We need a machine for solar module factories that takes whole cells, splits them in half and solders the halves into strings. Our customers now buy two machines and lose cells moving them between the two. We expect to sell 300 a year. It's a mid-priced product: cost counts, but lost output costs the customer more. They want 6,800 halves an hour. Cells are 182 mm square and 0.16 mm thick; a later change to 210 mm should need only change parts. A string is twelve halves, 2 mm apart, joined in series by twelve round 0.3 mm copper wires at 15 mm pitch. The wire comes on 160 mm reels with a 22 mm bore.

Cells arrive in magazines on the customers' carts, which load at 1,175 mm above the floor and take empties back at 525 mm. The layup machine takes strings between 900 and 1,000 mm, the other way up from how the cells lie in the magazine. With doors shut, everything has to fit in 12.5 x 4 m under a 3 m ceiling and weigh no more than 7.5 t. It travels by truck, in sections no longer than 7 m. The hall gives 400 V three-phase at 63 A, air at 6 bar through G1/2, and 100 mm extraction hose. People work beside it all day without eye protection, so nothing harmful may get out and nobody may reach anything that moves.

We're machine builders with a sheet-metal, welding and milling shop. There's no money for moulds or casting tools. The final assembly crew is small, so as much as possible should be put together on a bench before it goes in.

The designer's answer:

**One second for each half**

6,800 halves an hour is 0.53 s each in a single lane. Picking up, turning and laying a thin half in that time isn't realistic. Two lanes give 1.06 s, so I mirror two lanes about the centre line. They share the infeed elevator, the loading beam and the string transfer. Cells run 245 mm off centre and strings are soldered 520 mm off centre, which leaves room between the solder lanes for robots and returning parts.

The carts fix the infeed. One elevator serves both lanes and travels 650 mm between the 1,175 and 525 mm belts, stopping between them to feed. It carries about 20 kg, or 200 N. Its 0.4 kW servo on a 20 mm lead screw gives 1.27 N m × 0.9 × 2π / 0.020 m = 359 N continuously. A ball screw of that lead runs back under load, so the motor has a brake.

**Splitting**

I could ablate a groove along the whole line and snap the cell, but the groove leaves a damaged edge and bending loads a 0.16 mm wafer. I choose to notch only the ends of the line with a pulsed laser, heat the line with a 300 W laser and chill it with mist, so that the crack runs by itself. The carrier needs a 500 mm stroke: 93 mm before the first beam, 174 mm from there to the nozzle, 182 mm of cell and 51 mm to run clear.

A single walking beam loads and unloads both lanes. Its arms are 800 mm apart, which is its own 300 mm stroke plus the carrier's 500 mm. One move therefore brings fresh cells to the carriers and takes split ones to the belts. The chuck is hard-anodised 6061 with bevelled fences and a 182.3 mm nest. A slot under the split line leads the water to a gutter.

**Laying halves and wires**

The halves arrive with their long side along the travel and must lie across it, one of each pair turned the opposite way. A gantry would need a rotary axis as well as three linear ones. A bought four-axis robot with 600 mm reach does it in one unit; the farther half is √(453² + 176²) = 486 mm from its shoulder.

All twelve wires are drawn together by one gripper and cut by one knife. Soft copper at about 200 MPa in shear needs 14 N a wire, so twelve at once need 170 N. The 20 mm air cylinder gives only 188 N, and friction and the holding pad need their share. The edge is therefore raked 1.3 mm over 256 mm, which is 0.076 mm from wire to wire, so at most four 0.3 mm wires are cut at a time. The knife is hardened O1, with its edge thinned to 1.2 mm. That lets the same part separate finished strings in the 2 mm gap, with 0.4 mm to spare on each side. Whether that is enough isn't shown: the errors of laying, belt steps and heat growth up to the knife have to be added up against it before release.

From laying to the lamps a joint travels eight belt steps of 93 mm. A fixed press would hold the wires at only one of them, so a loose grid rides with each half. It stands on the belt outside the cell and presses each wire with two spring fingers. A finger of 301 strip, 0.2 × 4 mm and 23 mm long, has a stiffness of about 0.12 N/mm. Bent 0.8 mm, it presses with 0.1 N. The grid itself is 430 stainless because magnets pick it up, and a side belt brings it back.

**Heat**

Contact soldering would load every wire on a fragile half. Four 1 kW infrared lamps in each lane heat all the joints of a half at once, over plates that warm and cool the string gradually. At 140 °C a 599 mm aluminium plate grows 599 × 23.6e-6 × 120 = 1.7 mm. Each plate is therefore screwed at the middle of one edge only, slides on a laminate ledge at the other, and has 6 mm to its neighbour. One pyrometer on each lamp head controls the joint temperature; a second opens the contactors at 255 °C.

**Turning a string without breaking it**

A suction beam lifts the string 100 mm and turns it. The string's corner swings on √(91² + 55²) = 106 mm and the axis is 153 mm above the belt, so 47 mm remain. Two air cylinders lift the beam and one may lag. Even a full 100 mm over 1,270 mm is 4.5°, so a universal joint at one end and a spherical bearing good for 8° at the other take it up. The beam is a 40 mm aluminium extrusion whose bore carries the vacuum. An overhead transfer then picks the string from its new upper side and lays it on the delivery belt or in a reject tray.

**Frame, skin and making**

One 11 m frame breaks the truck limit. I split it into three welded S235 frames, the longest 6,287 mm. Base tubes are 80 × 80 × 4. Decks are cut from 15 mm plate and faced to 12 mm after welding, so that stations sit on a true surface. There are 32 levelling feet, about 200 kg each on average, rated at 1,500 kg.

At 300 a year without moulds or castings, the pieces are mostly sawn tube, laser-cut and folded sheet, and milled plate. Simple extrusions need a die and the finger springs a forming tool. Fixed skins are 2 mm DC01. Repeats help: one screw actuator serves carriers, walking beam and grippers, five in each machine. Motors, cylinders, robots, lasers, lamps and all controls but the two reel boards are bought.

Each lane's two beams reach the cell inside a black shroud whose sides reach 3 mm below the cell. The laser bay has its own bulkhead, laser-rated windows, and locks or safety switches on its doors and flaps. Light curtains guard the magazine ports and scanners watch the open unloading bay.

**Order of assembly**

Frames and fixed skin are welded, machined and coated, then levelled and bolted together. Control boards go in first. Solder belts, wire clamps and cutters, lamp heads and reel walls are built on the bench and go in as units. The elevator and laser heads are fitted before the reel walls, and the unloading gear follows them. Port guards, doors and roof close the machine.

**Against the brief**

- 6,800 halves an hour: **missed**. In sequence the wire gripper needs 1.0 s of travel, 0.6 s of lift and 0.3 s of jaw and knife strokes, so 1.9 s before ramps. I estimate 2.3 s, or about 3,100 an hour, still to be tested. Robots and grid pickers, at an estimated 1.7 s or more, are also too slow. The full rate needs a second gripper and a separate grid placer in each lane, and faster strokes as well: two grippers at 2.3 s give 1.15 s a half, not 1.06 s. The design still has one gripper and no separate grid placer in each lane, and this is its main weakness. Both must be added and every station in a lane brought to 1.06 s a half, with cost and room still to be worked out: on the lane's inner side, the grid return's stand is where a second gripper's slide would lie.
- 182 mm cells, strings of twelve halves on twelve wires, the given reels: met by size; the soldered joints still need peel tests.
- 210 mm cells: **missed** for strings of twelve. The narrowest belt that cells lie on is 215 mm and the anvils are flat over 216 mm, but the string would be 12 × 107 − 2 = 1,282 mm long and the turnover's hangers stand 1,226 mm apart. The turnover would have to be rebuilt longer, and the change parts aren't designed. Its hangers must therefore stand at least 1,282 − 1,226 = 56 mm further apart from the start, plus clearance, and the belt under the turnover and the reject trays must grow to match; the room for that has to be worked out.
- Cart heights: met, 1,175 and 525 mm. Handover: height met, 920 mm within 900 to 1,000 mm, turned over; but the delivery belt ends about 0.87 m inside the end face, so the layup machine must reach in through the opening for its strings.
- Space: met, within 12.5 × 4 × 3 m. It is 11.05 m long and 2.68 m high. Width is 3.07 m, or about 3.43 m with both operator panels turned out.
- Mass: met by estimate, 6.5 t of the 7.5 t allowed; to be weighed.
- Sections under 7 m: met, 6.29 m. The belt conveyors, cables and hoses that cross the joints must come out for the truck, and the operator panels, which make the middle section 3.07 m wide, must come off.
- Supply: met. 30 kW / (√3 × 400 V) = 43.3 A, taken as 44 A, against 63 A. Air enters through G1/2 at 6 bar, and the exhaust stubs are 100 mm outside.
- No harmful light, no reach to moving parts: **missed** at the handover opening; the rest is to be tested, with leakage and stopping-time measurements. The handover opening has no guard of its own and relies on the layup machine standing in front of it. It needs a fixed guard that lets strings out but no hand in, a string's length inside the end face, with the delivery belt run on through it to that face. The layup machine can then still pick up a whole string; the guard's place behind the longer turnover must be checked. The belt beyond the guard must run only while the layup machine reports itself in place; that signal has to be agreed with its maker.
- No harmful fume: not shown. The flux is thinned with isopropanol, which burns. The air flow that keeps its vapour and the solder fume inside, and the vapour too thin to ignite at the lamps, has to be worked out, and the buyer asked whether the hall's hoses draw that much.
- No moulds or castings, bench-built stations: met.
- Mid-range price: not costed. Bought units and shop hours have to be priced at 300 a year, with the added gripper and grid placer in each lane.

The model that follows doesn't yet have the faster lanes, the longer turnover or the handover guard with its signal. All three hold up the machine's release.

design.py (build123d, millimetres) builds the pieces and their assembly, and ends with product, the parts list, where each made piece names the folder of its shop programs. Its other words: bodies: what moves as one, the first standing still; joins: how the copies of a body hold; joints: a tree, each at 0 in the pose drawn; stops: copies that meet at the end of a range; couples: gears, screws, belts and cables; cables: drawn only; order: each copy with the way it comes from, and how far; show: about six seconds of the product at work; yearly: how many are made in a year; spec: the ratings, loads, sizes and flows of such a product; drives: what moves each axis; tools: tool points with their payload; harnesses: wires and cables with their ends, holds and runs, cut to length. Part 1 of 10:

FILE: design.py
"""A two-lane line that splits solar cells by laser and solders the halves into strings."""

import contextlib
import functools
import math
from collections import defaultdict

from build123d import *


# Body. x runs from the infeed end, y from the centre line, z from the floor.
LENGTH, HALF, ROOF = 10950, 1140, 2200
BASE_Z, SKIRT_TOP, DECK = 170, 222, 860
BAY_B, BAY_C, BAY_C_END, BAY_D = 1785, 4292, 7942, 8072  # scriber | reels | soldering | unloading
CELL_Y, LANE_Y = 245, 520  # cell lanes; solder lanes
WORK_Z = 1000  # top of chucks and belts
SHEET, BEND_R = 2, 2  # all skins
FOLD, LONGEST_FOLD = SHEET + BEND_R, 2000
FRONT, REAR = SIDES = (-1, 1)
PITCH = {3: 0.5, 4: 0.7, 5: 0.8, 6: 1, 8: 1.25, 10: 1.5, 12: 1.75, 16: 2, 20: 2.5}  # ISO 261 coarse
G1_8, G1_4, G3_8 = 9.73, 13.16, 16.66  # ISO 228 pipe threads
PITCH |= {G1_8: 0.907, G1_4: 1.337, G3_8: 1.337}
CLEAR = {3: 3.2, 4: 4.5, 5: 5.5, 6: 6.6, 8: 9, 10: 11, 12: 13.5}  # ISO 273 medium; M3 fine
CAP_HEAD = {3: (5.5, 2.5), 4: (7, 3), 5: (8.5, 4), 6: (10, 5), 8: (13, 6), 10: (16, 8), 12: (18, 10)}  # ISO 4762: head, key
BUTTON_HEAD = {4: (7.6, 2.2, 2.5), 5: (9.5, 2.75, 3), 6: (10.5, 3.3, 4)}  # ISO 7380: head, height, key

STEEL, SKIN, ALU, ALU_SHEET, PROFILE = "mild steel S235", "steel DC01", "aluminium 6061-T6", "aluminium 5052-H32", "aluminium 6063-T6"
STAINLESS, TOOL = "stainless steel 304", "tool steel O1"
QUENCH_R = 0.5  # inside corners of hardened pieces
WHITE, BLUE, GREY, SMOKE, ANODISED = "#f2f2f0 paint", "#0a93dc paint", "#b4b6b6 paint", "#a09486 plastic", "anodised aluminium"

# Frames. Sections are (u, v, wall).
BASE_TUBE, POST_TUBE, WAIST_TUBE, ROOF_TUBE = (80, 80, 4), (60, 80, 4), (80, 60, 4), (60, 60, 3)
END_TRANSOM, SIDE_TRANSOM, GUARD_RAIL, GUARD_UPRIGHT = (30, 30, 2), (40, 80, 3), (40, 40, 2), (40, 80, 2)
PORTAL_TUBE = (100, 60, 3)  # it carries a portal's crown and the edge of the roof sheet
ELEVATOR_POST, ROBOT_PEDESTAL, GANTRY_TUBE = (60, 100, 5), (150, 250, 6), (120, 60, 5)
SKIN_DEEP = 24  # from the skin's face to the tubes
FRAME_OUT = HALF - SKIN_DEEP
FRAME_IN = FRAME_OUT - BASE_TUBE[0]
BASE_TOP, DECK_T, SOLE_T, FLOOR_T = BASE_Z + BASE_TUBE[1], 12, 16, 3
FLOOR = BASE_TOP + FLOOR_T
WAIST_Z = DECK - DECK_T - WAIST_TUBE[1]
ROOF_TUBE_Z = ROOF - SHEET - ROOF_TUBE[1]
PORTAL = 96  # blue end portals, along x
END_POST = PORTAL - SHEET - POST_TUBE[0]
LAST_POST = LENGTH - PORTAL + SHEET
OPEN_BAY = 8720
ELEVATOR_WELL = (340, 780, 400)  # hole in the scriber's deck: from, to, half width

# Feet and castors
FOOT_Y, FOOT_D, SOLE_Z = 1060, 160, BASE_Z - SOLE_T
FEET_X = (430, 1410, 1895, 2550, 3785, 5650, 7125, 7992, 8210, 9530, 10895)
COUPLING_Y, SOCKET_WAY = 900, 30  # the screws between the frames
INNER_FEET = ((74, 530), (1825, 420), (4570, 530), (5650, 530), (7410, 530))
CASTORS = ((143, 1045, 180), (1686, 1045, 180), (2005, 720, 0), (3075, 1045, 0), (4750, 1045, 0), (6320, 1045, 0), (8112, 780, 0), (8420, 1045, 0), (10635, 1045, 0))  # x, y, trail
CASTOR_WHEEL, CASTOR_TRAIL = 112, 62

# Skin
GAP, DOOR_DEEP, PANE_T, PANE_LAP, WINDOW_R = 4, 20, 4, 15, 20
EAVE_R, EAVE_IN = 40, 70  # rounded roof edge, and how far the heads reach onto the roof
FLAP_Z, FLAP_TOP, HEAD_Z, BAY_HEAD_Z = 1726, 2054, 1968, 1720
HEAD_SEAMS = (4170, 6121)
SKIRT_SEAMS, SKIRT_DEEP = (0, BAY_B, 2425, 3005, 3585, 4285, 6110, BAY_D, LENGTH), 16
PORTAL_SEAM, PORTAL_BEAM_Z, PORTAL_LEG, OUTFEED_LEG, LEG_WEB = 1972, 2082, 62, 245, 90
LOW_Z, LOW_TOP = 248, 818  # door gaps' middles, as all door sizes below
LOW_BORDER, WIDE_DOOR, NARROW_DOOR, SCRIBER_LOW_DOOR, UNLOADER_DOOR = 28, 614.5, 512, 778, 685
VENT_W, VENT_Z, VENT_SLOTS, VENT_PITCH, VENT_SLOT = 218, 530, 16, 13, 7
LATCH_L, LATCH_W, LATCH_IN = 152, 46, 72
NICHE_Z, NICHE_TOP = 328, 739
SCRIBER_NICHE, UNLOADER_NICHE = (1245, 1600, 140), (8175, 8422, 70)  # from, to, deep
SCRIBER_JAMB, JAMB_LIP, UNLOADER_SEAM = 1720, 16, 9496
INLET_X, INLET_Z, INLET_FIXINGS, INLET_SLOT = 10690, 596, (96, 84), (24, 7)  # four slots for a conduit's flange: apart; long, wide
BORDER_HOLE, BORDER_HOLE_AT = 10, (1210, 840)  # over a wide cabinet's doors
LOW_SWING, UPPER_SWING, TALL_SWING, INFEED_SWING, FOLD_SWING = 172, 174, 174, 188, 170  # the doors fold back on the skin
UPPER_X, UPPER_DOOR, UPPER_Z, UPPER_TOP, UPPER_WINDOW = 149, 505, 897, 1691, (266, 630)
UPPER_HINGES = (987, 1294, 1601)
TRANSOM_Z = UPPER_TOP - 22
TALL_X, TALL_DOOR, TALL_Z, TALL_R, TALL_WINDOW = 1856, 580, 224, 100, 402
TALL_LIGHTS, TALL_HINGES = ((330, 748), (890, 1860)), (574, 1133, 1692, 1845)
SHORT_GRIP, LONG_GRIP, GRIP_OUT, GRIP_IN = 172, 345, 35, 34
NARROW_X, NARROW_END, NARROW_HINGES = 8076, 8655, (1057, 1773)
TRACK_H, TRACK_DEEP, GROOVE, SASH_DEEP, SASH_W, STILE = 44, 48, 8, 16, 915, 16
SLOT_L, SLOT_W, SLOT_PITCH, SLOT_ROWS = 70, 12, (135, 61), 15
END_HALF, END_FOLD, END_Z, END_TOP = 1076, 470, 228, 1692
END_LIGHTS, END_LIGHT_Y = ((335, 750), (932, 1563)), (678, 944)
END_HINGES, END_BARRELS = (449, 958, 1467), (525, 1080, 1540)
PORTS, PORT_W, HOOD_H, HOOD_DEEP, HOOD_SLOPE = ((260, 653), (910, 1301)), 372, 260, 62, 92
HINGE_OUT = 7  # the pins of outside hinges stand so far off the skin
HINGE_PLATE = (25, 120, 6)  # tapped, behind each wing of a face hinge
END_VENTS = 1070  # the infeed flap's vents, apart
SEAL_W, SEAL_L = 15, UPPER_TOP - UPPER_Z - GAP
BAFFLE, BAFFLE_Z = (590, 180, 30), 1851  # wide, high, deep
DOOR_POST, LOCK_FACE, DOOR_LOCK, LOCK_PLUGS = (90, 40, 3), 25, (60, 35), (14, 22)  # wide, deep, thick; behind the skin's face; square, deep
TALL_GRIP_Z, END_GRIP_Z = 1238, 1070
END_POST_Y, LOCK_RAIL_Z = 490, 1365
GUARD_RAIL_Z, HANDOVER_HALF, MESH_PITCH, MESH_WIRE = 1360, 625, 40, 2.5
RAIL_WAY, RAIL_WAY_Y, UPRIGHT_HOLES = 22, -540, (45, 95, 1575)  # a cable way; fixing holes: apart, pitch, middle height
REBATE, REBATE_PLAY = 16, 1  # a left cabinet leaf's lip behind its latch leaf
BOLT_D, BOLT_HOLE, BOLT_Z = 6, 8, 52  # the sash locks' bolts, over the deck
FLAP_SWITCH_X = 1560
STOP_BOX, BAY_STOP_Z, INFEED_STOP = (68, 48), 1206, (48, 780)  # square, deep; x, z
MAIN_SWITCH, MAIN_SWITCH_Y = (190, 150, 130), -560  # in the outfeed end

# Roof
TOWERS, TOWER_D, TOWER_BOX, LENS_Z, LENS_H = ((243, -1005), (245, 540)), 56, (76, 84, 107), 263, 70
STUBS_X, STUB_D, STUB_TOP = (1352, 3727, 5016, 6170, 7346), 100, 2338
PIPES_X, PIPE_L, PIPE_PLAY = STUBS_X[::3], 850, 0.2  # these stubs go on down through the roof
PENDANT_X, PENDANT_Y, PENDANT_REACH = {FRONT: 2510, REAR: 2430}, 900, 535
PENDANT_TRAVEL, TRACK_L, TRACK_HOME, CHAIN_RUN = 3220, 3700, 310, 1650
TROLLEY_BASE, TROLLEY_WHEEL = 230, 54
TROLLEY_TOP, ARM_Z = 75, 2407  # over the roof; middle of the level tube
CASE_W, CASE_H, CASE_DEEP, CASE_TOP = 510, 464, 130, 1754
SCREEN_W, SCREEN_H, SCREEN_Z, BUTTON_Z, BUTTON_PITCH = 400, 312, 30, -167, 48  # about the case's middle
CASE_BRIDGES = ((0, 120), (0, -40))
CHAIN_Y, CHAIN_R, CHAIN_LINK, CHAIN_W, CHAIN_H, CHAIN_LOOP = 735, 75, 46, 73, 25, 330

# Catalogue sizes of drives
SERVO_SQ, SERVO_LONG, BRAKE_LONG, SERVO_PLUG, SERVO_NM, SERVO_PEAK_NM, SERVO_RPM = 60, 100, 40, 35, 1.27, 3.8, 3000
RAIL_W, SCREW_Z, SCREW_LEAD, BLOCK_TOP, BLOCK_L, COUPLING_L = 86, 31, 20, 52, 100, 87
ACTUATORS = {"Hoist": 540, "Carrier": 640, "Elevator": 940}  # rail lengths; chucks, walking beam and grippers all ride on the carrier's
GUIDED = {20: (83, 36, 37, 10, 27, 12, 5), 32: (112, 48, 38, 12, 39, 20, 6)}  # bore: wide, thick, long, plate, rods at, rod, screw
CYLINDERS = {"Short": (20, 20), "Long": (20, 50), "Lamp": (32, 50), "Turnover": (32, 100)}  # bore, stroke
END_LOCKED = ("Lamp", "Turnover")  # when the air is let off a sprung pin holds these up, and a sprung clamp holds the rods of the others where they stand
AIR_MPA = 0.6
TWIN_BELTS = {"Port": (460, (160, 320)), "Lift": (260, (40, 195)), "Grid": (1200, (120, 800))}  # centres, cross ties
TWIN_HIGH, TWIN_PULLEY = 50, 30
PORT_EYE = (446, 70)
GUIDES_APART, GUIDE_MOUTH, GUIDE_FLARE = {"Port": 232, "Lift": 226}, 240, 40  # only the lift's guides hold a magazine closely; all flare where it crosses
BELT_W, ROLLER_D, ROLLER_HEX, ROLLER_STUB, BED_T, BED_SIDE = 214, 50, 11, 122, 3, 45
TAKE_UP = 16  # an idler's travel in its slots, for tension and tracking
CUP_D, CUP_H, CUP_SPAN, CUP_SQUEEZE, MAGNET_H = 10, 35, 90, 2, 23  # a cup seals between two wires; its bellows give 4
CUP_PIN, CUP_PIN_X = 3, 10  # a dowel keeps each set of cups square to the cells

# The work
CELL, CELL_T, CELL_GAP, STRING_CELLS = 182, 0.16, 2, 12  # M10 cell
CELL_PITCH = CELL / 2 + CELL_GAP
WIRES, WIRE_D, WIRE_PITCH = 12, 0.3, 15
WIRE_Z = WORK_Z + 10

# Scriber
FEED_Z, RETURN_Z, MAGAZINE_Z, PORT_X = 1175, 525, 940, -25  # belt tops; the port conveyors' idlers
PORT_TABLE, PORT_CLEAR, GUARD_LAP, LOCK_ARCH = (200, 860), (256, 72), 9, (100, 80)  # long, wide; a guard's opening: wide, over the belts
CURTAIN, CURTAIN_X, CURTAIN_Y, CURTAIN_PLUG_Z = (28, 30, 150), 155, 400, 30  # light curtains behind the guards
WAITING_X, MAGAZINE_X, PICK_STROKE, CUT_STROKE = 330, 610, 300, 500
LOAD_X = MAGAZINE_X + PICK_STROKE
PICKER_Z = WORK_Z + CUP_H - CUP_SQUEEZE  # under the walking beam's arms when they are down
MAGAZINE_W, GUIDE_TAB, GUIDE_NOTCH = 225.4, (84, 66), (60, 22)  # wide, high; the guides end 6 over the cell that is picked
ELEVATOR_FACE, ELEVATOR_Z, PLATFORM_T, STACK_STROKE = 400, 830, 12, 65
LIFT_PAD = ((20, 0), (42, 5), (42, 11), (41, 12))  # radius, height
BRIDGE_X, BRIDGE_HALF, BRIDGE_Z, BRIDGE_TOP = 1160, 480, 1200, 1400
CHUCK, CHUCK_T, CHUCK_PORT, CHUCK_GALLERY = 200, 16, (-60, -10), 4.2
NEST, FENCE_L, FENCE_H, FENCE_LEAD = CELL + 0.3, 140, 3, 2  # four bevelled fences centre the cell on the chuck
GUTTER, GUTTER_X, GUTTER_TOP, GUTTER_STEP = (740, 24, 16), LOAD_X + CUT_STROKE / 2, WORK_Z - CHUCK_T - 4, (10, 4)  # long, wide, high; its ends' steps
TROUGH, DRAIN_D, DRAIN_X, BEARER_T = (716, 18, 12), 6, 345, 5
SHROUD_X, SHROUD_HALF, NOTCH_X, HEAT_X = (-120, 138), 114, -66, 70  # x about the bridge; a cell of 210 on its chuck runs clear of both ends
SHROUD_Z, SKIRT_Z, DAM_X, DAM_Z = WORK_Z + 6, WORK_Z - 3, 1535, WORK_Z + 15  # the shroud's ends clear the chuck's fences; its sides reach below the cell
DAM_T, DAM_GUSSET = 3, (140, 65)  # where the light dam's wings start: long, high
BELT_WAY = (84, 102, 359, 12, WORK_Z + 25 - DECK)  # in the bulkhead: y of the bed's foot and its two sides; heights of foot and way
CHUCK_GROOVES, CHUCK_GROOVE, CHUCK_SLOT = (-70, -40, 40, 70), (150, 4, 1), (6, 5)  # places; long, wide, deep; wide, deep
MIST_WATER, MIST_AIR, MIST_VALVES = (106, 0, 0), (106, 0, -14), (8, 9)  # a nozzle's ports; the places of the two air valves on the scriber's island
KNIFE_Y, KNIFE_HALF, KNIFE_HOSE, JETS, JET_PITCH, JET_D, JET_Z = 383, 42, 45, 5, 13, 1.5, WORK_Z - 3
FUME_DUCT, HOSE_SPIGOT, FUME_Y, EXTRACTOR_AT = (40, 60, 4), (38, 2, 45), 410, (1480, 800)  # a spigot's outside, wall and length
CELL_CONVEYOR = (1600, 5000, WORK_Z, (1690, 4600))  # idler, drive, top, legs

# Reel walls
WALL_Y, WALL_T, WALL_Z, WALL_TOP, WALL_END, WALL_POST = 400, 10, 380, 1820, 65, (120, 40, 4)
REEL_X, REEL_Z, REEL_D, REEL_W = (2150, 2690, 3230, 3770), (1600, 1200, 560), 160, 100
REEL_Y = LANE_Y - WIRE_PITCH / 2  # reels and dancers lie in line with one groove of the rollers
REEL_OUT = REEL_Y - WALL_Y - WALL_T - REEL_W / 2
WIRE_TRACKS, TRACK_STEP, ROLLER_RIDGE = (6, 5, 4, 3, -5, -4, -3, -1, -2, 2, 1, 0), 2, 3  # each reel's last groove, counted from that one; grooves from roller to roller
GUIDE_AT, GUIDE_D, DANCER_L, DANCER_D = (200, 120), 30, 220, 44
RISER_X, GATHER_X = 4100, 4200

# Solder lanes
FLUX_X, FLUX_Z, CLAMP_X, CUTTER_X = 4440, 965, 4720, 4940  # the stands' downstream faces
BATH_FLOOR, FELT_Z = 10, 4
STAND_T, STAND_HALF, ANVIL_W, ANVIL_H, JAW_T, RETREAT_H, RETREAT = 16, 135, 38, 35, 19, 30, 20
BLADE_T, BLADE_LAP, BLADE_GAP, HOLDER_GAP, ANVIL_RELIEF, JAW_BEVEL, COMB_T = 6, 2, 0.03, 5.5, 3, 2, 4
BLADE_HALF, BLADE_THIN, BLADE_RAKE = 128, 1.2, 1.3  # the edge passes between two cells, and meets four wires at most at a time
HORN_T, HORN_Y, HORN_TOP, HORN_PLAY, ANVIL_HALF = 8, 116, 34, 0.02, 130  # the anvil's horns guide the knife; the flat between them passes a cell of 210
PAD_L, JAW_PAD, HOLDER_PAD, PAD_SQUEEZE = 180, (7, 3), (8, 8), 1  # wide, thick
ANGLE_FOOT = 10
GRIPPER_X, GRIPPER_OUT, GRIPPER_BACK, GRIPPER_STROKE = 5046, 240, 18, 500
GRIPPER_JAW_Z, CUT_PULL, LAY_PULL = 51, 163, 475  # the gripper's places for the cut and for laying
GRIPPER_LIFT, LAY_LIFT, RETURN_LIFT = (-8, 42), -7.5, 40  # its lift's range and taught heights, about the height at which it takes and pulls the wires
LIFT_BODY, LIFT_TABLE, LIFT_FOOT_Z, LIFT_EARS = (50, 70, 170), (16, 100), -86, 96  # thick, wide, high; thick, high; about the wires; wide
GRIPPER_ARM_T, GRIPPER_NUT, GRIPPER_TIE = 12, 38, (-32, 72)  # the nut block and the hoses' tie, about the arm's root
WIRE_GUIDE, GUIDE_T, GUIDE_RELIEF, GUIDE_VEE = (5008, 5285), 9, 2.3, 5.5  # from, to
TAIL_X, HEAD_X, DRUM_D, SOLDER_BELT_T = 5170, 7680, 80, 0.5  # the solder belt's rollers
CHEEK_IN, CHEEK_T, CHEEK_TOP, TAKE_UP_SUNK, JACK_X = 120, 25, -2, 9, 26
SOLDER_BELT_W, CROWN, CROWN_L = 228, 0.25, 44  # the drum's ends taper
DRUM_BEARING, DRUM_WAY, DRUM_SHOULDER, SPIGOT_D, SPIGOT_DEEP = (25, 47, 12), 40, 31, 50, 7.5  # bearing 6005; the gearbox's spigot
CENTRE_HOLE, DRUM_BORE, DRUM_BORE_L, KEYWAY = 5, 16, 32, (5, 10.3, 24)  # DIN 6885: wide, from the axis, long
HOT_PLATES, HOT_PITCH, HOT_HALF, HOT_T = 4, 605, 115, 20
HOT_SCREWS, LEDGE = 100, (16, 12)  # apart; wide, high
SUCTION_ROWS, HOT_GROOVE, HOT_PORT = 120, (570, 6, 3), 11.8  # apart; long, wide, deep; the core of G1/4
VACUUM_TUBE_X, BLOWER_AT, BLOWER_INLET = 6700, (7200, 500), (103, -57.5, 44)
LAY_X, LAMP_X, GRID_RETURN_X, GRID_RETURN_Y, GRID_WAITS = 5425, 6170, 5560, 240, 200
GRID_PICK_X = LAY_X + 13 * CELL_PITCH
SHEAR_X = LAY_X + 25.5 * CELL_PITCH - ANVIL_W - BLADE_GAP - BLADE_THIN / 2  # in the belt's dwell the blade falls midway between two cells
SHEAR_FOOT, SHEAR_SLOTS, SHEAR_SHIFT = (60, 330, RETREAT_H - WIRE_Z + WORK_Z), 300, 10  # long, wide, thick; its slots: apart, travel
GRID_L, GRID_W, GRID_H, GRID_SOLE, GRID_BAR, GRID_ARCH = 68, 224, 12, 18, 6, 5
FINGER_T, FINGER_W, FINGER_ROOT, FINGER_TIP, FINGER_FREE = 0.2, 4, 5, 28, 2  # free, a finger is bent so many degrees further
LAMPS, LAMP_PITCH, LAMP_HOOD, LAMP_Z, HEAT_BREAK_T, LAMP_CLAMP = 4, 55, (280, 410, 70), 1145, 8, (-120, 178, 7)
PYROMETER_X, PYROMETER_Y, PYROMETER_H, SIGHT_HOLE = 53, 60, 30, 10  # two on each hood look between the last lamps, and between two wires, at the cell beside its grid
LAMP_LEADS, LEAD_HOLE, LEAD_BORE = 324, 10, 7  # apart; the ceramic bushes through the hood
COLUMN, COLUMN_TOP = (100, 100, 5), 1300
ROBOT_X, ROBOT_Y, ROBOT_Z, ROBOT_ARMS, ROBOT_BASE_H, QUILL_STROKE = 5330, 115, 1030, (325, 275), 198, 200
ROBOT_PICK = (4877, CELL_Y + CELL_PITCH / 2)
CAMERA_X, CAMERA_TOP = ROBOT_PICK[0], 2100  # the cameras see each cell where it is picked, and the robots pass under their ring lights
REJECT_X, REJECT_Z, REJECT_W = 4875, 960, 222

# Unloading
OUTFEED = (7860, 9370, WORK_Z, (7990, 9200))  # idler, drive, top, legs
DELIVERY = (8190, 10050, 920, (8500, 9750))
SEAT_N7 = 0.02  # a bearing's seat in aluminium is bored under size by this
STRING_X, PIVOT_HALF, BEAM, BEAM_GALLERY, BEAM_BORE, BEAM_BORE_L = 8765, 635, 40, 14, 15, 80
BEAM_BEARING, BEARING_BALL, HANGER_HALF = (15, 26, 9), (22, 12), 22  # ISO 12240-1 GE 15 C; its inner ring: across, wide
TRUNNION_HEAD, TRUNNION_L, TRUNNION_BORE, TRUNNION_FLOAT = (19, 5), 80, 8.8, 8  # it slides in the bearing when one cylinder lags
CARDAN, CARDAN_X, CARDAN_HUB, STUB_L = (28, 60), 14, 20, 56  # DIN 808 joint: across, long; from the actuator's flange
TRUNNION_SHANK = ((6.5, TRUNNION_L), (7.48, TRUNNION_L - 2), (7.48, 0))  # radius, place
TURNOVER_Z = WORK_Z - CUP_SQUEEZE + CUP_H + BEAM / 2 + CYLINDERS["Turnover"][1]
TURNOVER_TOP, PIVOT_DROP = 1400, 40
TRAY_Y, TRAY_L, TRAY_W, TRAY_H, REWORK_AT = 260, 1160, 220, 24, (10130, -860)
BLOW_OFF_Y = 14  # between the two ports of the transfer beam's ejector
TRANSFER_Y = LANE_Y  # the transfer's stroke ends over the lanes, 450 behind the scanners' planes (ISO 13855)
GANTRY_X, GANTRY_HALF, GANTRY_H, HOIST_FACE, HOIST_Z, HOIST_STROKE = 8935, TRANSFER_Y + 170, 90, 8860, 1400, 410

# Control cabinets behind the low doors
PANEL_Y, PANEL_H, PANEL_T = 790, 520, 2.5
POWER_X, CONTROL_X, DRIVES_X, AIR_X = 4935, 6117, 7300, 5870
DUMP_X, AIR_OUTLET = 112, 147  # along the air service unit
DIN_W, DIN_H = 35, 7.5  # IEC 60715 top-hat rail
PANEL_W, DIN_RAILS = {"Power": 1100, "Control": 940, "Drive": 1100, "Air": 400}, {"Long": 900, "Short": 400}
UPPER_ROW, DUCT_Z, LOWER_ROW, ARCH_H = 450, 310, 170, 70  # over the floor
DUCT_L, DUCT, FINGER_PITCH, FINGER_SLOT, POLE = 940, 60, 20, 8, 17.8
DUCT_DEEP = {"Power": 80, "Control": 60}

# Cable ways
CABLE_TRAY_H, TRAY_GATE = 60, 110
CABLE_TRAYS = {"Scriber": (800, BAY_B, 200), "Stringer": (BAY_B, BAY_D, 300), "Unloader": (BAY_D, 10540, 200)}  # on the floor's centre line: from, to, wide
FLEX_X, FLEX_Z, FLEX_R, FLEX_W, FLEX_H, FLEX_LOOP = OPEN_BAY - 30, 2012, 55, 50, 20, 110  # the transfer's drag chain
ISLANDS_X, HOSE_Y, SCRIBER_ISLAND = 6420, 880, (1300, -700)
BOARD, BOARD_R, BOARD_T, BOARD_HOLES, BOARD_AT, STANDOFF = (140, 100), 3, 2, (128, 88), (3000, 1340), 10  # pay-off boards
BOARD_PLUGS = {"J1": (0, 38), "J2": (-38, -38), "J3": (0, -38), "J4": (36, -38)}  # three rows of reels; supply and bus
HEATER_BOX_X = 75  # a heating plate's terminals, from its middle
EARTH_STUDS, EARTH_Y = (1560, 4560, 8500), -300
TIE_HOLE, PLUG_WAY, CHAIN_WAY = 6, 24, 40
LIFTING_Y = 1005  # M16 for eye bolts that lift a bare deck, in the corners between its bearers
LIFTING_PINS, LIFTING_PIN, LIFTING_Z = {"Scriber": (280, 1540), "Stringer": (3300, 6940), "Unloader": (8600, 10300)}, 30, BASE_Z + 30  # a module hangs on pins through its base rails, behind the skirts

# ---------------------------------------------------------------- Features, used inside BuildPart

ADD, CUT = Mode.ADD, Mode.SUBTRACT
UP, DOWN, LEFT, RIGHT, OUT, IN = (0, 0, 1), (0, 0, -1), (-1, 0, 0), (1, 0, 0), (0, -1, 0), (0, 1, 0)
ORIGIN = Location()


def spot(axis, u, v, w):
    """A point w along the axis; u, v are y, z across X; x, z across Y; x, y across Z."""
    return Vector({"X": (w, u, v), "Y": (u, w, v), "Z": (u, v, w)}[axis])


def sketch(axis, corners, w):
    """A face across the axis at w, through corners (u, v) or (u, v, radius)."""
    points, turns = [spot(axis, c[0], c[1], w) for c in corners], []
    for k, (p, c) in enumerate(zip(points, corners)):
        if len(c) < 3 or not c[2]:
            turns.append((p, p))
            continue
        back, on = (points[k - 1] - p).normalized(), (points[(k + 1) % len(points)] - p).normalized()
        half = math.acos(back.dot(on)) / 2
        leg = c[2] / math.tan(half)
        turns.append((p + back * leg, p + (back + on).normalized() * (c[2] / math.sin(half) - c[2]), p + on * leg))
    edges = []
    for turn, after in zip(turns, turns[1:] + turns[:1]):
        if len(turn) == 3:
            edges.append(Edge.make_three_point_arc(*turn))
        if (after[0] - turn[-1]).length > 1e-6:
            edges.append(Edge.make_line(turn[-1], after[0]))
    return Face(Wire(edges))


def rect(u0, u1, v0, v1, r=0):
    return [(u0, v0, r), (u1, v0, r), (u1, v1, r), (u0, v1, r)]


def centred(u, v, wide, high, r=0):
    return rect(u - wide / 2, u + wide / 2, v - high / 2, v + high / 2, r)


def both_sides(half):
    """An outline from its half at u > 0."""
    return half + [(-c[0], *c[1:]) for c in reversed(half)]


def hexagon(flats, u=0, v=0):
    return [(u + flats / 3 ** 0.5 * math.cos(k * math.pi / 3), v + flats / 3 ** 0.5 * math.sin(k * math.pi / 3)) for k in range(6)]


def row(count, pitch, middle=0):
    return [middle + (k - (count - 1) / 2) * pitch for k in range(count)]


def prisms(axis, outlines, a, b, mode=ADD):
    extrude([sketch(axis, corners, a) for corners in outlines], amount=b - a, dir=spot(axis, 0, 0, 1), mode=mode)


def prism(axis, corners, a, b, mode=ADD):
    prisms(axis, [corners], a, b, mode)


def block(x0, x1, y0, y1, z0, z1, mode=ADD):
    prism("Z", rect(x0, x1, y0, y1), z0, z1, mode)


def rounds(axis, d, centres, a, b, mode=ADD):
    """Bosses or holes of diameter d along the axis."""
    way = spot(axis, 0, 0, 1)
    extrude([Face(Wire.make_circle(d / 2, Plane(spot(axis, u, v, a), z_dir=way))) for u, v in centres], amount=b - a, dir=way, mode=mode)


def disc(axis, d, a, b, mode=ADD):
    rounds(axis, d, [(0, 0)], a, b, mode)


def bores(holes):
    """Drilled passages, given as (diameter, depth, mouth, way)."""
    add([Solid.make_cylinder(d / 2, depth, Plane(mouth, z_dir=way)) for d, depth, mouth, way in holes], mode=CUT)


def turned(axis, profile, mode=ADD):
    """A profile of (radius, place along the axis) or (radius, place, fillet), revolved."""
    corners = [(c[1], c[0], *c[2:]) for c in profile] if axis == "X" else profile
    revolve(sketch("Y" if axis == "Z" else "Z", corners, 0), getattr(Axis, axis), mode=mode)


def folded(axis, line, a, b, t=SHEET, r=BEND_R):
    """Sheet of thickness t to the left of the line, bent to the inner radius r or to the one that a corner gives."""
    ways = [Vector(q[0] - p[0], q[1] - p[1]).normalized() for p, q in zip(line, line[1:])]
    near, far = [], []
    for c, before, after in zip(line, ways[:1] + ways, ways + ways[-1:]):
        shift = Vector(-before.Y - after.Y, before.X + after.X) * (t / (1 + before.dot(after)))
        turn, inner = before.cross(after).Z, c[2] if len(c) > 2 else r
        radii = (0, 0) if abs(turn) < 1e-9 else (inner + t, inner) if turn > 0 else (inner, inner + t)
        near.append((c[0], c[1], radii[0]))
        far.append((c[0] + shift.X, c[1] + shift.Y, radii[1]))
    prism(axis, near + far[::-1], a, b)


def relieve(length, folds, start=0, reach=FOLD):
    """Narrow slots part the folds at (y, z) into lengths that the brake takes"""
    count = math.ceil(length / LONGEST_FOLD)
    for x in row(count - 1, round(length / count), start + length / 2):
        prisms("X", [centred(y, z, 2 * reach + 1, 2 * reach + 1) for y, z in folds], x - reach / 4, x + reach / 4, CUT)


def pan(wide, high, deep):
    """A panel whose face lies on y = 0, with four flanges folded to +y and relieved corners."""
    folded("Z", [(0, deep), (0, 0), (wide, 0), (wide, deep)], FOLD, high - FOLD)
    folded("X", [(deep, high), (0, high), (0, 0), (deep, 0)], FOLD, wide - FOLD)
    relieve(wide, [(0, 0), (0, high)])


def tube(axis, section, length):
    """A sawn hollow section (u, v, wall) with its corner on the origin."""
    u, v, wall = section
    with BuildPart() as part:
        prism(axis, rect(0, u, 0, v, 2 * wall), 0, length)
        prism(axis, rect(wall, u - wall, wall, v - wall, wall), 0, length, CUT)
    return part.part


def plate(axis, corners, thick, windows=()):
    with BuildPart() as part:
        prism(axis, corners, 0, thick)
        if windows:
            prisms(axis, windows, 0, thick, CUT)
    return part.part


@functools.cache
def screw_shape(kind, d, length):
    with BuildPart() as part:  # without chamfers, and with a cone for the dome
        shank = [(0, -length), (d / 2, -length), (d / 2, 0)]
        if kind == "ISO7380":
            head, high, key = BUTTON_HEAD[d]
            turned("Z", shank + [(head / 2, 0), (head / 3, high), (0, high)])
        else:
            (head, key), high = CAP_HEAD[d], d
            turned("Z", shank + [(head / 2, 0), (head / 2, high), (0, high)])
        prism("Z", hexagon(key), 0.45 * high, high, CUT)
    return part.part


# ---------------------------------------------------------------- The lists that the layout fills
# Every screw is placed once, by screws(); the pieces that it passes take their holes from HOLES.

PIECES, MAKERS, PLACES, WHERE, BODY_OF, STAGE_OF = {}, {}, defaultdict(list), {}, {}, {}
HOLES = defaultdict(set)  # piece: (kind, diameter, depth, mouth, way); kind: "clear", "bore" or "tap"
OWN_SCREWS = defaultdict(set)  # bought hardware is drawn in one with its mounting screws
SOCKETS = defaultdict(set)  # bought unit: (wide, high, deep, mouth, way out, way along the pins); round where high is 0
EXITS = defaultdict(set)  # duct or tray: (place along it, side) where a harness leaves
JOINS, JOINTS, COUPLES, DRIVES, STOPS, TOOLS, CABLES, HARNESSES, STEPS = [], [], [], [], [], [], [], [], []
FRAMING, WELDING, FEET, CONTROLS, SOLDERING, SCRIBING, REELS, UNLOADING, GUARDING, DOORS, ROOFING = range(11)  # stages of assembly
STAGE = [FRAMING]


def screw_holes(name, blank):
    """Cuts a piece's holes and sockets. A tapped hole runs through where the floor under it would be thin."""
    drills = []
    for kind, d, depth, mouth, way in sorted(HOLES[name]):
        on = Plane(mouth, z_dir=way)
        if kind == "tap" and blank.is_inside(on.origin + on.z_dir * (depth + 3 * PITCH[d] + d / 2)):
            drills.append(Solid.make_cylinder(d / 2, depth, on).fuse(Solid.make_cylinder(round(d - PITCH[d], 1) / 2, depth + 3 * PITCH[d], on)))
        elif kind == "bore" and PIECES[name]["material"] == TOOL:
            sunk = Solid.make_cylinder(d / 2, depth)
            drills.append(on * sunk.fillet(QUENCH_R, sunk.edges().sort_by(Axis.Z)[-1:]))
        else:
            drills.append(Solid.make_cylinder(d / 2, depth + (3 * PITCH[d] + d / 2 if kind == "tap" else 0), on))
    for wide, high, deep, mouth, out, along in sorted(SOCKETS[name]):
        on = Plane(mouth, along, -Vector(out))
        drills.append(on * Pos(-wide / 2, -high / 2) * Solid.make_box(wide, high, deep) if high else Solid.make_cylinder(wide / 2, deep, on))
    if drills:
        add(drills, mode=CUT)
    if OWN_SCREWS[name]:
        add([Plane(seat, z_dir=-Vector(way)).location * screw_shape(*size) for size, seat, way in sorted(OWN_SCREWS[name])])


def piece(entry):
    """Lists make_side_plate as "Side plate", and adds its screw holes as the last feature."""
    def listed(function):
        name = function.__name__[5:].replace("_", " ").capitalize()

        @functools.cache
        @functools.wraps(function)
        def make():
            blank = function()
            if not (HOLES[name] or OWN_SCREWS[name] or SOCKETS[name]):
                return blank
            with BuildPart() as part:
                add(blank)
                screw_holes(name, blank)
            return part.part
        PIECES[name], MAKERS[name] = dict(entry) if "bought" in entry else {"folder": function.__name__[5:], **entry}, make
        return make
    return listed


def made(material, finish, **more):
    return piece({"material": material, "finish": finish, **more})


def bought(sold_as, material, finish, grams, **more):
    return piece({"bought": sold_as, "material": material, "finish": finish, "grams": grams, **more})


def tidy(vector):
    return tuple(round(v, 4) + 0.0 for v in vector)


def point(at, p):
    return tidy((at * Pos(*p)).position)


def way_of(at, way):
    return tidy((at * Pos(*way)).position - at.position)


def stage(number):
    STAGE[0] = number


def unit(at, parts, come=UP, travel=60):
    """Fits (piece, body) or (piece, body, shift) in one step, from the side come of at. Gives the copies' names."""
    copies = []
    for name, body, *shift in parts:
        PLACES[name].append(at * shift[0] if shift else at)
        copies.append(f"{name}-{len(PLACES[name])}")
        WHERE[copies[-1]], BODY_OF[copies[-1]], STAGE_OF[copies[-1]] = PLACES[name][-1], body, STAGE[0]
    STEPS.append((STAGE[0], {"put": copies, **({"in_place": come} if isinstance(come, str) else {"from": way_of(at, come), "travel": travel})}))
    return copies


def put(name, at, body="frame", come=UP, travel=60, **joins):
    """Fits one piece; weld=, glue=, clamp=, snap=, press= or rests= name what it is joined to."""
    copy, = unit(at, [(name, body)], come, travel)
    for how, others in joins.items():
        JOINS.extend([copy, other, how] for other in ([others] if isinstance(others, str) else others))
    return copy


def way_in(*moves):
    """Further straight moves of the last step's way, outward."""
    step = STEPS[-1][1]
    step["path"] = [tidy(Vector(step.pop("from")) * step.pop("travel")), *moves]


@contextlib.contextmanager
def bench(name, come=UP, travel=60):
    """The steps within are done on the bench, and go in as one."""
    first = len(STEPS)
    yield
    steps = [step for _, step in STEPS[first:]]
    if len(steps) > 1:
        k = int("group" in steps[0])
        steps[k] = {"put": steps[k]["put"]}
        STEPS[first:] = [(STAGE[0], {"group": name, "steps": steps}), (STAGE[0], {"put": [f"@{name}"], "from": come, "travel": travel})]


def straight_after(copy, last=False):
    """Moves the last step onto the bench on which this copy comes first, as its next or its last; a copy that went in alone is given one."""
    def bench_in(steps):
        groups = [entry["steps"] for entry in steps if "steps" in entry]
        return next(filter(None, (inner if inner[0].get("put") == [copy] else bench_in(inner) for inner in groups)), None)
    _, step = STEPS.pop()
    steps, name = bench_in(entry for _, entry in STEPS), f"{copy.lower()} fitted"
    if steps:
        return steps.insert(len(steps) if last else 1, step)
    k, (when, entry) = next((k, item) for k, item in enumerate(STEPS) if item[1].get("put") == [copy])
    STEPS[k:k + 1] = [(when, {"group": name, "steps": [{"put": [copy]}, step]}), (when, {**entry, "put": [f"@{name}"]})]


def local(copy, at, p, way):
    into = WHERE[copy].inverse() * at
    return copy.rpartition("-")[0], point(into, p), way_of(into, way)


def hole(copy, kind, d, depth, at, mouth, way):
    name, mouth, way = local(copy, at, mouth, way)
    HOLES[name].add((kind, d, depth, mouth, way))


def thread(copy, male, d, length, at, start, way):
    name, start, way = local(copy, at, start, way)
    entry = {"male": male, "d": d, "pitch": PITCH[d], "from": start, "to": tidy(Vector(start) + Vector(way) * length)}
    if entry not in PIECES[name].setdefault("threads", []):
        PIECES[name]["threads"].append(entry)


def tap(copy, d, engaged, at, mouth, way):
    hole(copy, "tap", d, engaged + 2 * PITCH[d], at, mouth, way)
    if "bought" in PIECES[copy.rpartition("-")[0]]:
        thread(copy, False, d, engaged + 2 * PITCH[d], at, mouth, way)


def stud(copy, into, d, length, way, start=(0, 0, 0)):
    """The threaded stem of a bought piece, and the tapped hole that takes it."""
    thread(copy, True, d, length, WHERE[copy], start, way)
    tap(into, d, length, WHERE[copy], start, way)


def screws(d, length, grip, through, into, mouths, way, at=None, sunk=0, kind="ISO4762", own=False):
    """Screws that pass grip of the pieces through and enter the piece into at mouths, given in the first piece's coordinates or in at."""
    through = [through] if isinstance(through, str) else through
    at, way = WHERE[through[0]] if at is None else at, Vector(way)
    seats = [Vector(mouth) - way * grip for mouth in mouths]
    for mouth, seat in zip(mouths, seats):
        if into:
            tap(into, d, length - grip, at, mouth, way)
        for copy in through[own:] * bool(grip):
            hole(copy, "clear", CLEAR[d], grip, at, seat, way)
        if sunk:
            hole(through[0], "bore", (BUTTON_HEAD if kind == "ISO7380" else CAP_HEAD)[d][0] + 1, sunk, at, seat - way * sunk, way)
        if own:
            name, *lie = local(through[0], at, seat, way)
            OWN_SCREWS[name].add(((kind, d, length), *lie))
            thread(through[0], True, d, length - grip, at, mouth, way)
    if not own:
        name = f"{'Button' if kind == 'ISO7380' else 'Cap'} screw M{d}x{length}"
        PIECES[name], MAKERS[name] = {"bought": f"{kind} M{d}x{length}"}, functools.partial(screw_shape, kind, d, length)
        unit(at, [(name, BODY_OF[through[0]], Plane(seat, z_dir=-way).location) for seat in seats], -way, length + sunk + 1)


def mount(*sizes, **more):
    """The mounting screws of bought hardware."""
    screws(*sizes, own=True, **more)


def joint(name, kind, on, at, way, span=None, p=(0, 0, 0), **more):
    """A joint, and the body of the same name that it moves."""
    carried = next((k for k, other in enumerate(JOINTS) if other["on"] == name), len(JOINTS))
    JOINTS.insert(carried, {"name": name, "type": kind, "on": on, "moves": name, "at": point(at, p), "axis": way_of(at, way), **({"range": span} if span else {}), **more})


def drive(name, fixed, moving, rated, peak, speed, brake=False):
    DRIVES.append({"joint": name, "by": [fixed, moving], "rated": rated, "peak": peak, "speed": speed, "brake": brake})


def side_name(side):
    return "front" if side == FRONT else "rear"


def copies(name):
    shape = MAKERS[name]()
    return [at * shape for at in PLACES[name]]


# ---------------------------------------------------------------- Frames: three weldments of tube, bolted end to end


@made(STEEL, WHITE)
def make_scriber_base_rail():
    return tube("X", BASE_TUBE, BAY_B - SKIN_DEEP)


@made(STEEL, WHITE)
def make_stringer_base_rail():
    return tube("X", BASE_TUBE, BAY_D - BAY_B)


@made(STEEL, WHITE)
def make_unloader_base_rail():
    return tube("X", BASE_TUBE, LENGTH - SKIN_DEEP - BAY_D)


@made(STEEL, WHITE)
def make_base_cross_tube():
    return tube("Y", BASE_TUBE, 2 * FRAME_IN)


@made(STEEL, WHITE)
def make_post():
    return tube("Z", POST_TUBE, ROOF_TUBE_Z - BASE_TOP)


@made(STEEL, WHITE)
def make_corner_post():
    return tube("Z", POST_TUBE, ROOF_TUBE_Z - BASE_TOP)


@made(STEEL, WHITE)
def make_short_post():
    return tube("Z", POST_TUBE, WAIST_Z - BASE_TOP)


@made(STEEL, WHITE)
def make_bay_post():
    return tube("Z", POST_TUBE, ROOF_TUBE_Z - DECK)


@made(STEEL, WHITE)
def make_scriber_waist_rail():
    return tube("X", WAIST_TUBE, BAY_B - END_POST - 2 * POST_TUBE[0])


@made(STEEL, WHITE)
def make_stringer_waist_rail():
    return tube("X", WAIST_TUBE, BAY_C_END - BAY_C)


@made(STEEL, WHITE)
def make_unloader_waist_rail():
    return tube("X", WAIST_TUBE, LAST_POST - BAY_D)


@made(STEEL, WHITE)
def make_waist_cross_tube():
    return tube("Y", WAIST_TUBE, 2 * FRAME_IN)


@made(STEEL, WHITE)
def make_vacuum_cross_tube():  # seal welded between the waist rails, it shares the blower out to the hot plates
    return tube("Y", WAIST_TUBE, 2 * FRAME_IN)


@made(STEEL, WHITE)
def make_hose_spigot():
    outside, wall, length = HOSE_SPIGOT
    with BuildPart() as part:
        disc("X", outside, 0, length)
        disc("X", outside - 2 * wall, 0, length, CUT)
    return part.part


def weld_spigot(duct, at, wall):
    hole(duct, "clear", HOSE_SPIGOT[0] - 2 * HOSE_SPIGOT[1], wall, WHERE[put("Hose spigot", at, come=RIGHT, weld=duct)], (0, 0, 0), LEFT)


@made(STEEL, WHITE)
def make_scriber_roof_rail():
    return tube("X", ROOF_TUBE, BAY_B - END_POST)


@made(STEEL, WHITE)
def make_stringer_roof_rail():
    return tube("X", ROOF_TUBE, BAY_D - BAY_B)


@made(STEEL, WHITE)
def make_unloader_roof_rail():
    return tube("X", ROOF_TUBE, LENGTH - END_POST - BAY_D)


@made(STEEL, WHITE)
def make_roof_cross_tube():
    return tube("Y", ROOF_TUBE, 2 * FRAME_IN)


@made(STEEL, WHITE)
def make_portal_cross_tube():
    return tube("Y", PORTAL_TUBE, 2 * FRAME_IN)


@made(STEEL, WHITE)
def make_scriber_sole_bar():  # flat bar under the base rail, tapped for feet and castors
    return plate("Z", rect(SKIN_DEEP + 10, BAY_B - 10, -40, 40), SOLE_T)


@made(STEEL, WHITE)
def make_stringer_sole_bar():
    return plate("Z", rect(10, BAY_D - BAY_B - 10, -40, 40), SOLE_T)


@made(STEEL, WHITE)
def make_unloader_sole_bar():
    return plate("Z", rect(10, LENGTH - SKIN_DEEP - BAY_D, -40, 40), SOLE_T)


@made(STEEL, WHITE)
def make_cross_sole_bar():
    return plate("Z", rect(-30, 30, -580, 580), SOLE_T)


@made(STEEL, WHITE)
def make_castor_sole_bar():
    return plate("Z", rect(-30, 30, -830, 830), SOLE_T)


@made(STEEL, WHITE)
def make_sole_plate():
    return plate("Z", [(-30, -780), (240, -780), (240, -660), (30, -600), (30, 600), (240, 660), (240, 780), (-30, 780)], SOLE_T)


def deck_outline(length, notch):
    """A deck's outline, notched at its far end for the posts."""
    near = [(0, -FRAME_OUT), (length - notch, -FRAME_OUT), (length - notch, 2 - FRAME_IN), (length, 2 - FRAME_IN)]
    return near + [(x, -y) for x, y in reversed(near)]


@made(STEEL, WHITE)
def make_scriber_deck():
    x0, x1, half = ELEVATOR_WELL
    return plate("Z", deck_outline(BAY_B - PORTAL, POST_TUBE[0] + 2), DECK_T, [rect(x0 - PORTAL, x1 - PORTAL, -half, half, 20)])


@made(STEEL, WHITE)
def make_stringer_deck():
    return plate("Z", deck_outline(BAY_D - BAY_C, BAY_D - BAY_C_END + 2), DECK_T)


@made(STEEL, WHITE)
def make_unloader_deck():
    return plate("Z", deck_outline(LAST_POST - 4 - BAY_D, 10), DECK_T)


@made(SKIN, WHITE)
def make_scriber_floor():
    return plate("Z", rect(0, BAY_B - SKIN_DEEP, 1 - FRAME_IN, FRAME_IN - 1), FLOOR_T)


@made(SKIN, WHITE)
def make_stringer_floor():
    return plate("Z", rect(0, BAY_D - BAY_B, 1 - FRAME_IN, FRAME_IN - 1), FLOOR_T)


@made(SKIN, WHITE)
def make_unloader_floor():
    return plate("Z", rect(0, LENGTH - SKIN_DEEP - BAY_D, 1 - FRAME_IN, FRAME_IN - 1), FLOOR_T)


@made(SKIN, WHITE)
def make_cabinet_end_wall():  # a pair shuts the switchgear off from the reel bay, and passes only the cable tray
    wide, high, tray = FRAME_IN + POST_TUBE[1] / 2, WAIST_Z - FLOOR, CABLE_TRAYS["Stringer"][2] / 2 + 1
    return plate("X", [(0, CABLE_TRAY_H + 1), (tray, CABLE_TRAY_H + 1), (tray, 0), (wide, 0), (wide, high), (0, high)], SHEET)


def cable_tray(name):
    """A channel whose walls are cut away where harnesses leave it"""
    length, half = CABLE_TRAYS[name][1] - CABLE_TRAYS[name][0], CABLE_TRAYS[name][2] / 2
    with BuildPart() as part:
        folded("X", [(-half, CABLE_TRAY_H), (-half, 0), (half, 0), (half, CABLE_TRAY_H)], 1, length - 1)
        for x, side in sorted(EXITS[f"{name} cable tray"]):
            prism("Z", centred(x, side * half, TRAY_GATE, 4 * FOLD, 3), 0, CABLE_TRAY_H, CUT)
        if name == "Unloader":
            relieve(length, [(s * half, 0) for s in SIDES])
    return part.part


@made(SKIN, WHITE)
def make_scriber_cable_tray():
    return cable_tray("Scriber")


@made(SKIN, WHITE)
def make_stringer_cable_tray():
    return cable_tray("Stringer")


@made(SKIN, WHITE)
def make_unloader_cable_tray():
    return cable_tray("Unloader")


@bought("levelling foot 160, stud M20, rubber pad, 1500 kg", "steel", "chrome", 3200)
def make_levelling_foot():
    with BuildPart() as part:  # origin where the stud enters the sole bar
        r, z = FOOT_D / 2, -SOLE_Z
        turned("Z", [(0, z), (r, z), (r, z + 9), (r - 3, z + 9), (r - 3, z + 11), (r, z + 11), (r, z + 32), (30, z + 46), (18, z + 50), (18, z + 58), (10, z + 58), (10, 30), (0, 30)])
        prism("Z", hexagon(30), z + 58, z + 74)
        prism("Z", hexagon(30), -16, 0)  # lock nut
    return part.part

CASTOR = "swivel castor 112 x 48 with cast fork and lock, stem M16, 750 kg"


@bought(CASTOR, "steel", WHITE, 1900)
def make_castor_fork():
    with BuildPart() as part:  # origin on the seat; the wheel trails to +x
        axle = (CASTOR_TRAIL, CASTOR_WHEEL / 2 + 2 - SOLE_Z)
        turned("Z", [(0, 14), (8, 14), (8, 0), (46, 0), (46, -10), (38, -10), (38, -30), (46, -30), (52, -60), (52, -107), (47, -112), (0, -112)])
        prism("Y", [(0, -32), (60, -32, 10), (axle[0] + 52, axle[1] - 34, 32), (20, axle[1] - 34), (0, axle[1] - 16)], -40, 40)
        rounds("Z", 70, [(-25, 0)], -124, -96)  # locking wheel
        rounds("Y", CASTOR_WHEEL + 8, [axle], -25, 25, CUT)
        rounds("Y", 16, [axle], -44, 44)
    return part.part


@bought(CASTOR, "PA6", "black plastic", 500)
def make_castor_wheel():
    with BuildPart() as part:
        turned("Y", [(8.05, -24), (CASTOR_WHEEL / 2, -24, 8), (CASTOR_WHEEL / 2, 24, 8), (8.05, 24)])
    return part.part


@piece({"bought": "ISO4032 M12"})
def make_coupling_nut():
    with BuildPart() as part:
        prism("Z", hexagon(18), 0, 10.8)
        disc("Z", 12, 0, 10.8, CUT)
    return part.part


def rail_y(side, section=BASE_TUBE):
    return FRAME_IN if side == REAR else -FRAME_IN - section[0]


def weld_frame(name, x0, sole_x, crosses, posts, short_posts, waist_x, waist_crosses, deck_x, roof_x, roof_crosses):
    """One frame, MAG welded. posts and roof_crosses are {x: piece}."""
    f = {"rail": {}, "post": {}, "waist": {}, "top": {}, "sole": {}}
    f["rail"][FRONT] = put(f"{name} base rail", Pos(x0, rail_y(FRONT), BASE_Z))
    end_for_end = Pos(BASE_TUBE[0], 2 * FRAME_IN, 0) * Rot(0, 0, 180)
    f["cross"] = {x: put("Base cross tube", Pos(x, -FRAME_IN, BASE_Z) * (end_for_end if x in (BAY_B, BAY_D) else ORIGIN), weld=f["rail"][FRONT]) for x in crosses}
    f["rail"][REAR] = put(f"{name} base rail", Pos(x0, rail_y(REAR), BASE_Z), weld=list(f["cross"].values()))
    f["floor"] = put(f"{name} floor", Pos(x0, 0, BASE_TOP), weld=list(f["cross"].values()))
    for s in SIDES:
        f["sole"][s] = put(f"{name} sole bar", Pos(sole_x, s * (FOOT_Y - 5), BASE_Z - SOLE_T / 2) * Rot(90 + 90 * s, 0, 0) * Pos(0, 0, -SOLE_T / 2), come=(0, 0, s), weld=f["rail"][s])
        for x, kind in posts.items():
            turn = Pos(30, 40, 0) * Rot(0, 0, 180) * Pos(-30, -40, 0) if x == LAST_POST else ORIGIN
            f["post"][x, s] = put(kind, Pos(x, rail_y(s), BASE_TOP) * turn, weld=f["rail"][s])
        under = [put("Short post", Pos(x, rail_y(s), BASE_TOP), weld=f["rail"][s]) for x in short_posts]
        f["waist"][s] = put(f"{name} waist rail", Pos(waist_x, rail_y(s), WAIST_Z), weld=under + [f["post"][x, s] for x in posts if x >= waist_x - POST_TUBE[0]])
    f["tray"] = put(f"{name} cable tray", Pos(CABLE_TRAYS[name][0], 0, FLOOR), weld=f["floor"])
    f["bearer"] = {x: put("Vacuum cross tube" if x == VACUUM_TUBE_X else "Waist cross tube", Pos(x, -FRAME_IN, WAIST_Z), weld=list(f["waist"].values())) for x in waist_crosses}
    if VACUUM_TUBE_X in waist_crosses:
        weld_spigot(f["bearer"][VACUUM_TUBE_X], Pos(VACUUM_TUBE_X + WAIST_TUBE[0], BLOWER_AT[1] + BLOWER_INLET[1], WAIST_Z + WAIST_TUBE[1] / 2), WAIST_TUBE[2])
    f["deck"] = put(f"{name} deck", Pos(deck_x, 0, DECK - DECK_T), weld=[*f["bearer"].values(), *f["waist"].values()])
    for x in (waist_crosses[0] + WAIST_TUBE[0] + 25, waist_crosses[-1] - 25):
        for s in SIDES:
            tap(f["deck"], 16, DECK_T, ORIGIN, (x, s * LIFTING_Y, DECK), DOWN)
    for s in SIDES:
        for x in LIFTING_PINS[name]:
            for y, way in ((FRAME_OUT, -s), (FRAME_IN, s)):
                hole(f["rail"][s], "clear", LIFTING_PIN, BASE_TUBE[2], ORIGIN, (x, s * y, LIFTING_Z), (0, way, 0))
        under = [f["post"][x, s] for x in posts]
        if name == "Unloader":
            f["post"][OPEN_BAY, s] = put("Bay post", Pos(OPEN_BAY - POST_TUBE[0], rail_y(s), DECK), weld=f["deck"])
            under.append(f["post"][OPEN_BAY, s])
        f["top"][s] = put(f"{name} roof rail", Pos(roof_x, rail_y(s, ROOF_TUBE), ROOF_TUBE_Z), weld=under)
    inward = Pos(ROOF_TUBE[0], 2 * FRAME_IN, 0) * Rot(0, 0, 180)
    f["roof"] = {x: put(kind, Pos(x, -FRAME_IN, ROOF_TUBE_Z) * (inward if x == LAST_POST else ORIGIN), weld=list(f["top"].values())) for x, kind in roof_crosses.items()}
    return f


ROOF_CROSS = "Roof cross tube"
SCRIBER = weld_frame("Scriber", SKIN_DEEP, 0, [SKIN_DEEP, 330, 1100, BAY_B - 80], {END_POST: "Corner post", BAY_B - 60: "Post"}, [],
                     END_POST + 60, [200, 800, 1600], PORTAL, END_POST, {END_POST: "Portal cross tube", 650: ROOF_CROSS, 1230: ROOF_CROSS, BAY_B - 60: ROOF_CROSS})
STRINGER = weld_frame("Stringer", BAY_B, BAY_B, [BAY_B, 3000, BAY_C - 70, *[x - 40 for x, _ in INNER_FEET[2:]], BAY_D - 80],
                      {BAY_B: "Post", BAY_C - 60: "Post", BAY_C_END: "Post"}, [5547, 6627], BAY_C, [BAY_C, 5440, 6700, BAY_C_END - 80], BAY_C, BAY_B,
                      {BAY_B: ROOF_CROSS, BAY_C - 60: ROOF_CROSS, 5950: ROOF_CROSS, BAY_D - 60: ROOF_CROSS})
UNLOADER = weld_frame("Unloader", BAY_D, BAY_D, [BAY_D, 9456, LENGTH - SKIN_DEEP - 80], {LAST_POST: "Corner post"}, [BAY_D, 9466],
                      BAY_D, [8200, 9480, 10660], BAY_D, BAY_D, {BAY_D: ROOF_CROSS, 9590: ROOF_CROSS, 10180: ROOF_CROSS, LAST_POST: "Portal cross tube"})


def frame_at(x):
    return SCRIBER if x < BAY_B else STRINGER if x < BAY_D else UNLOADER
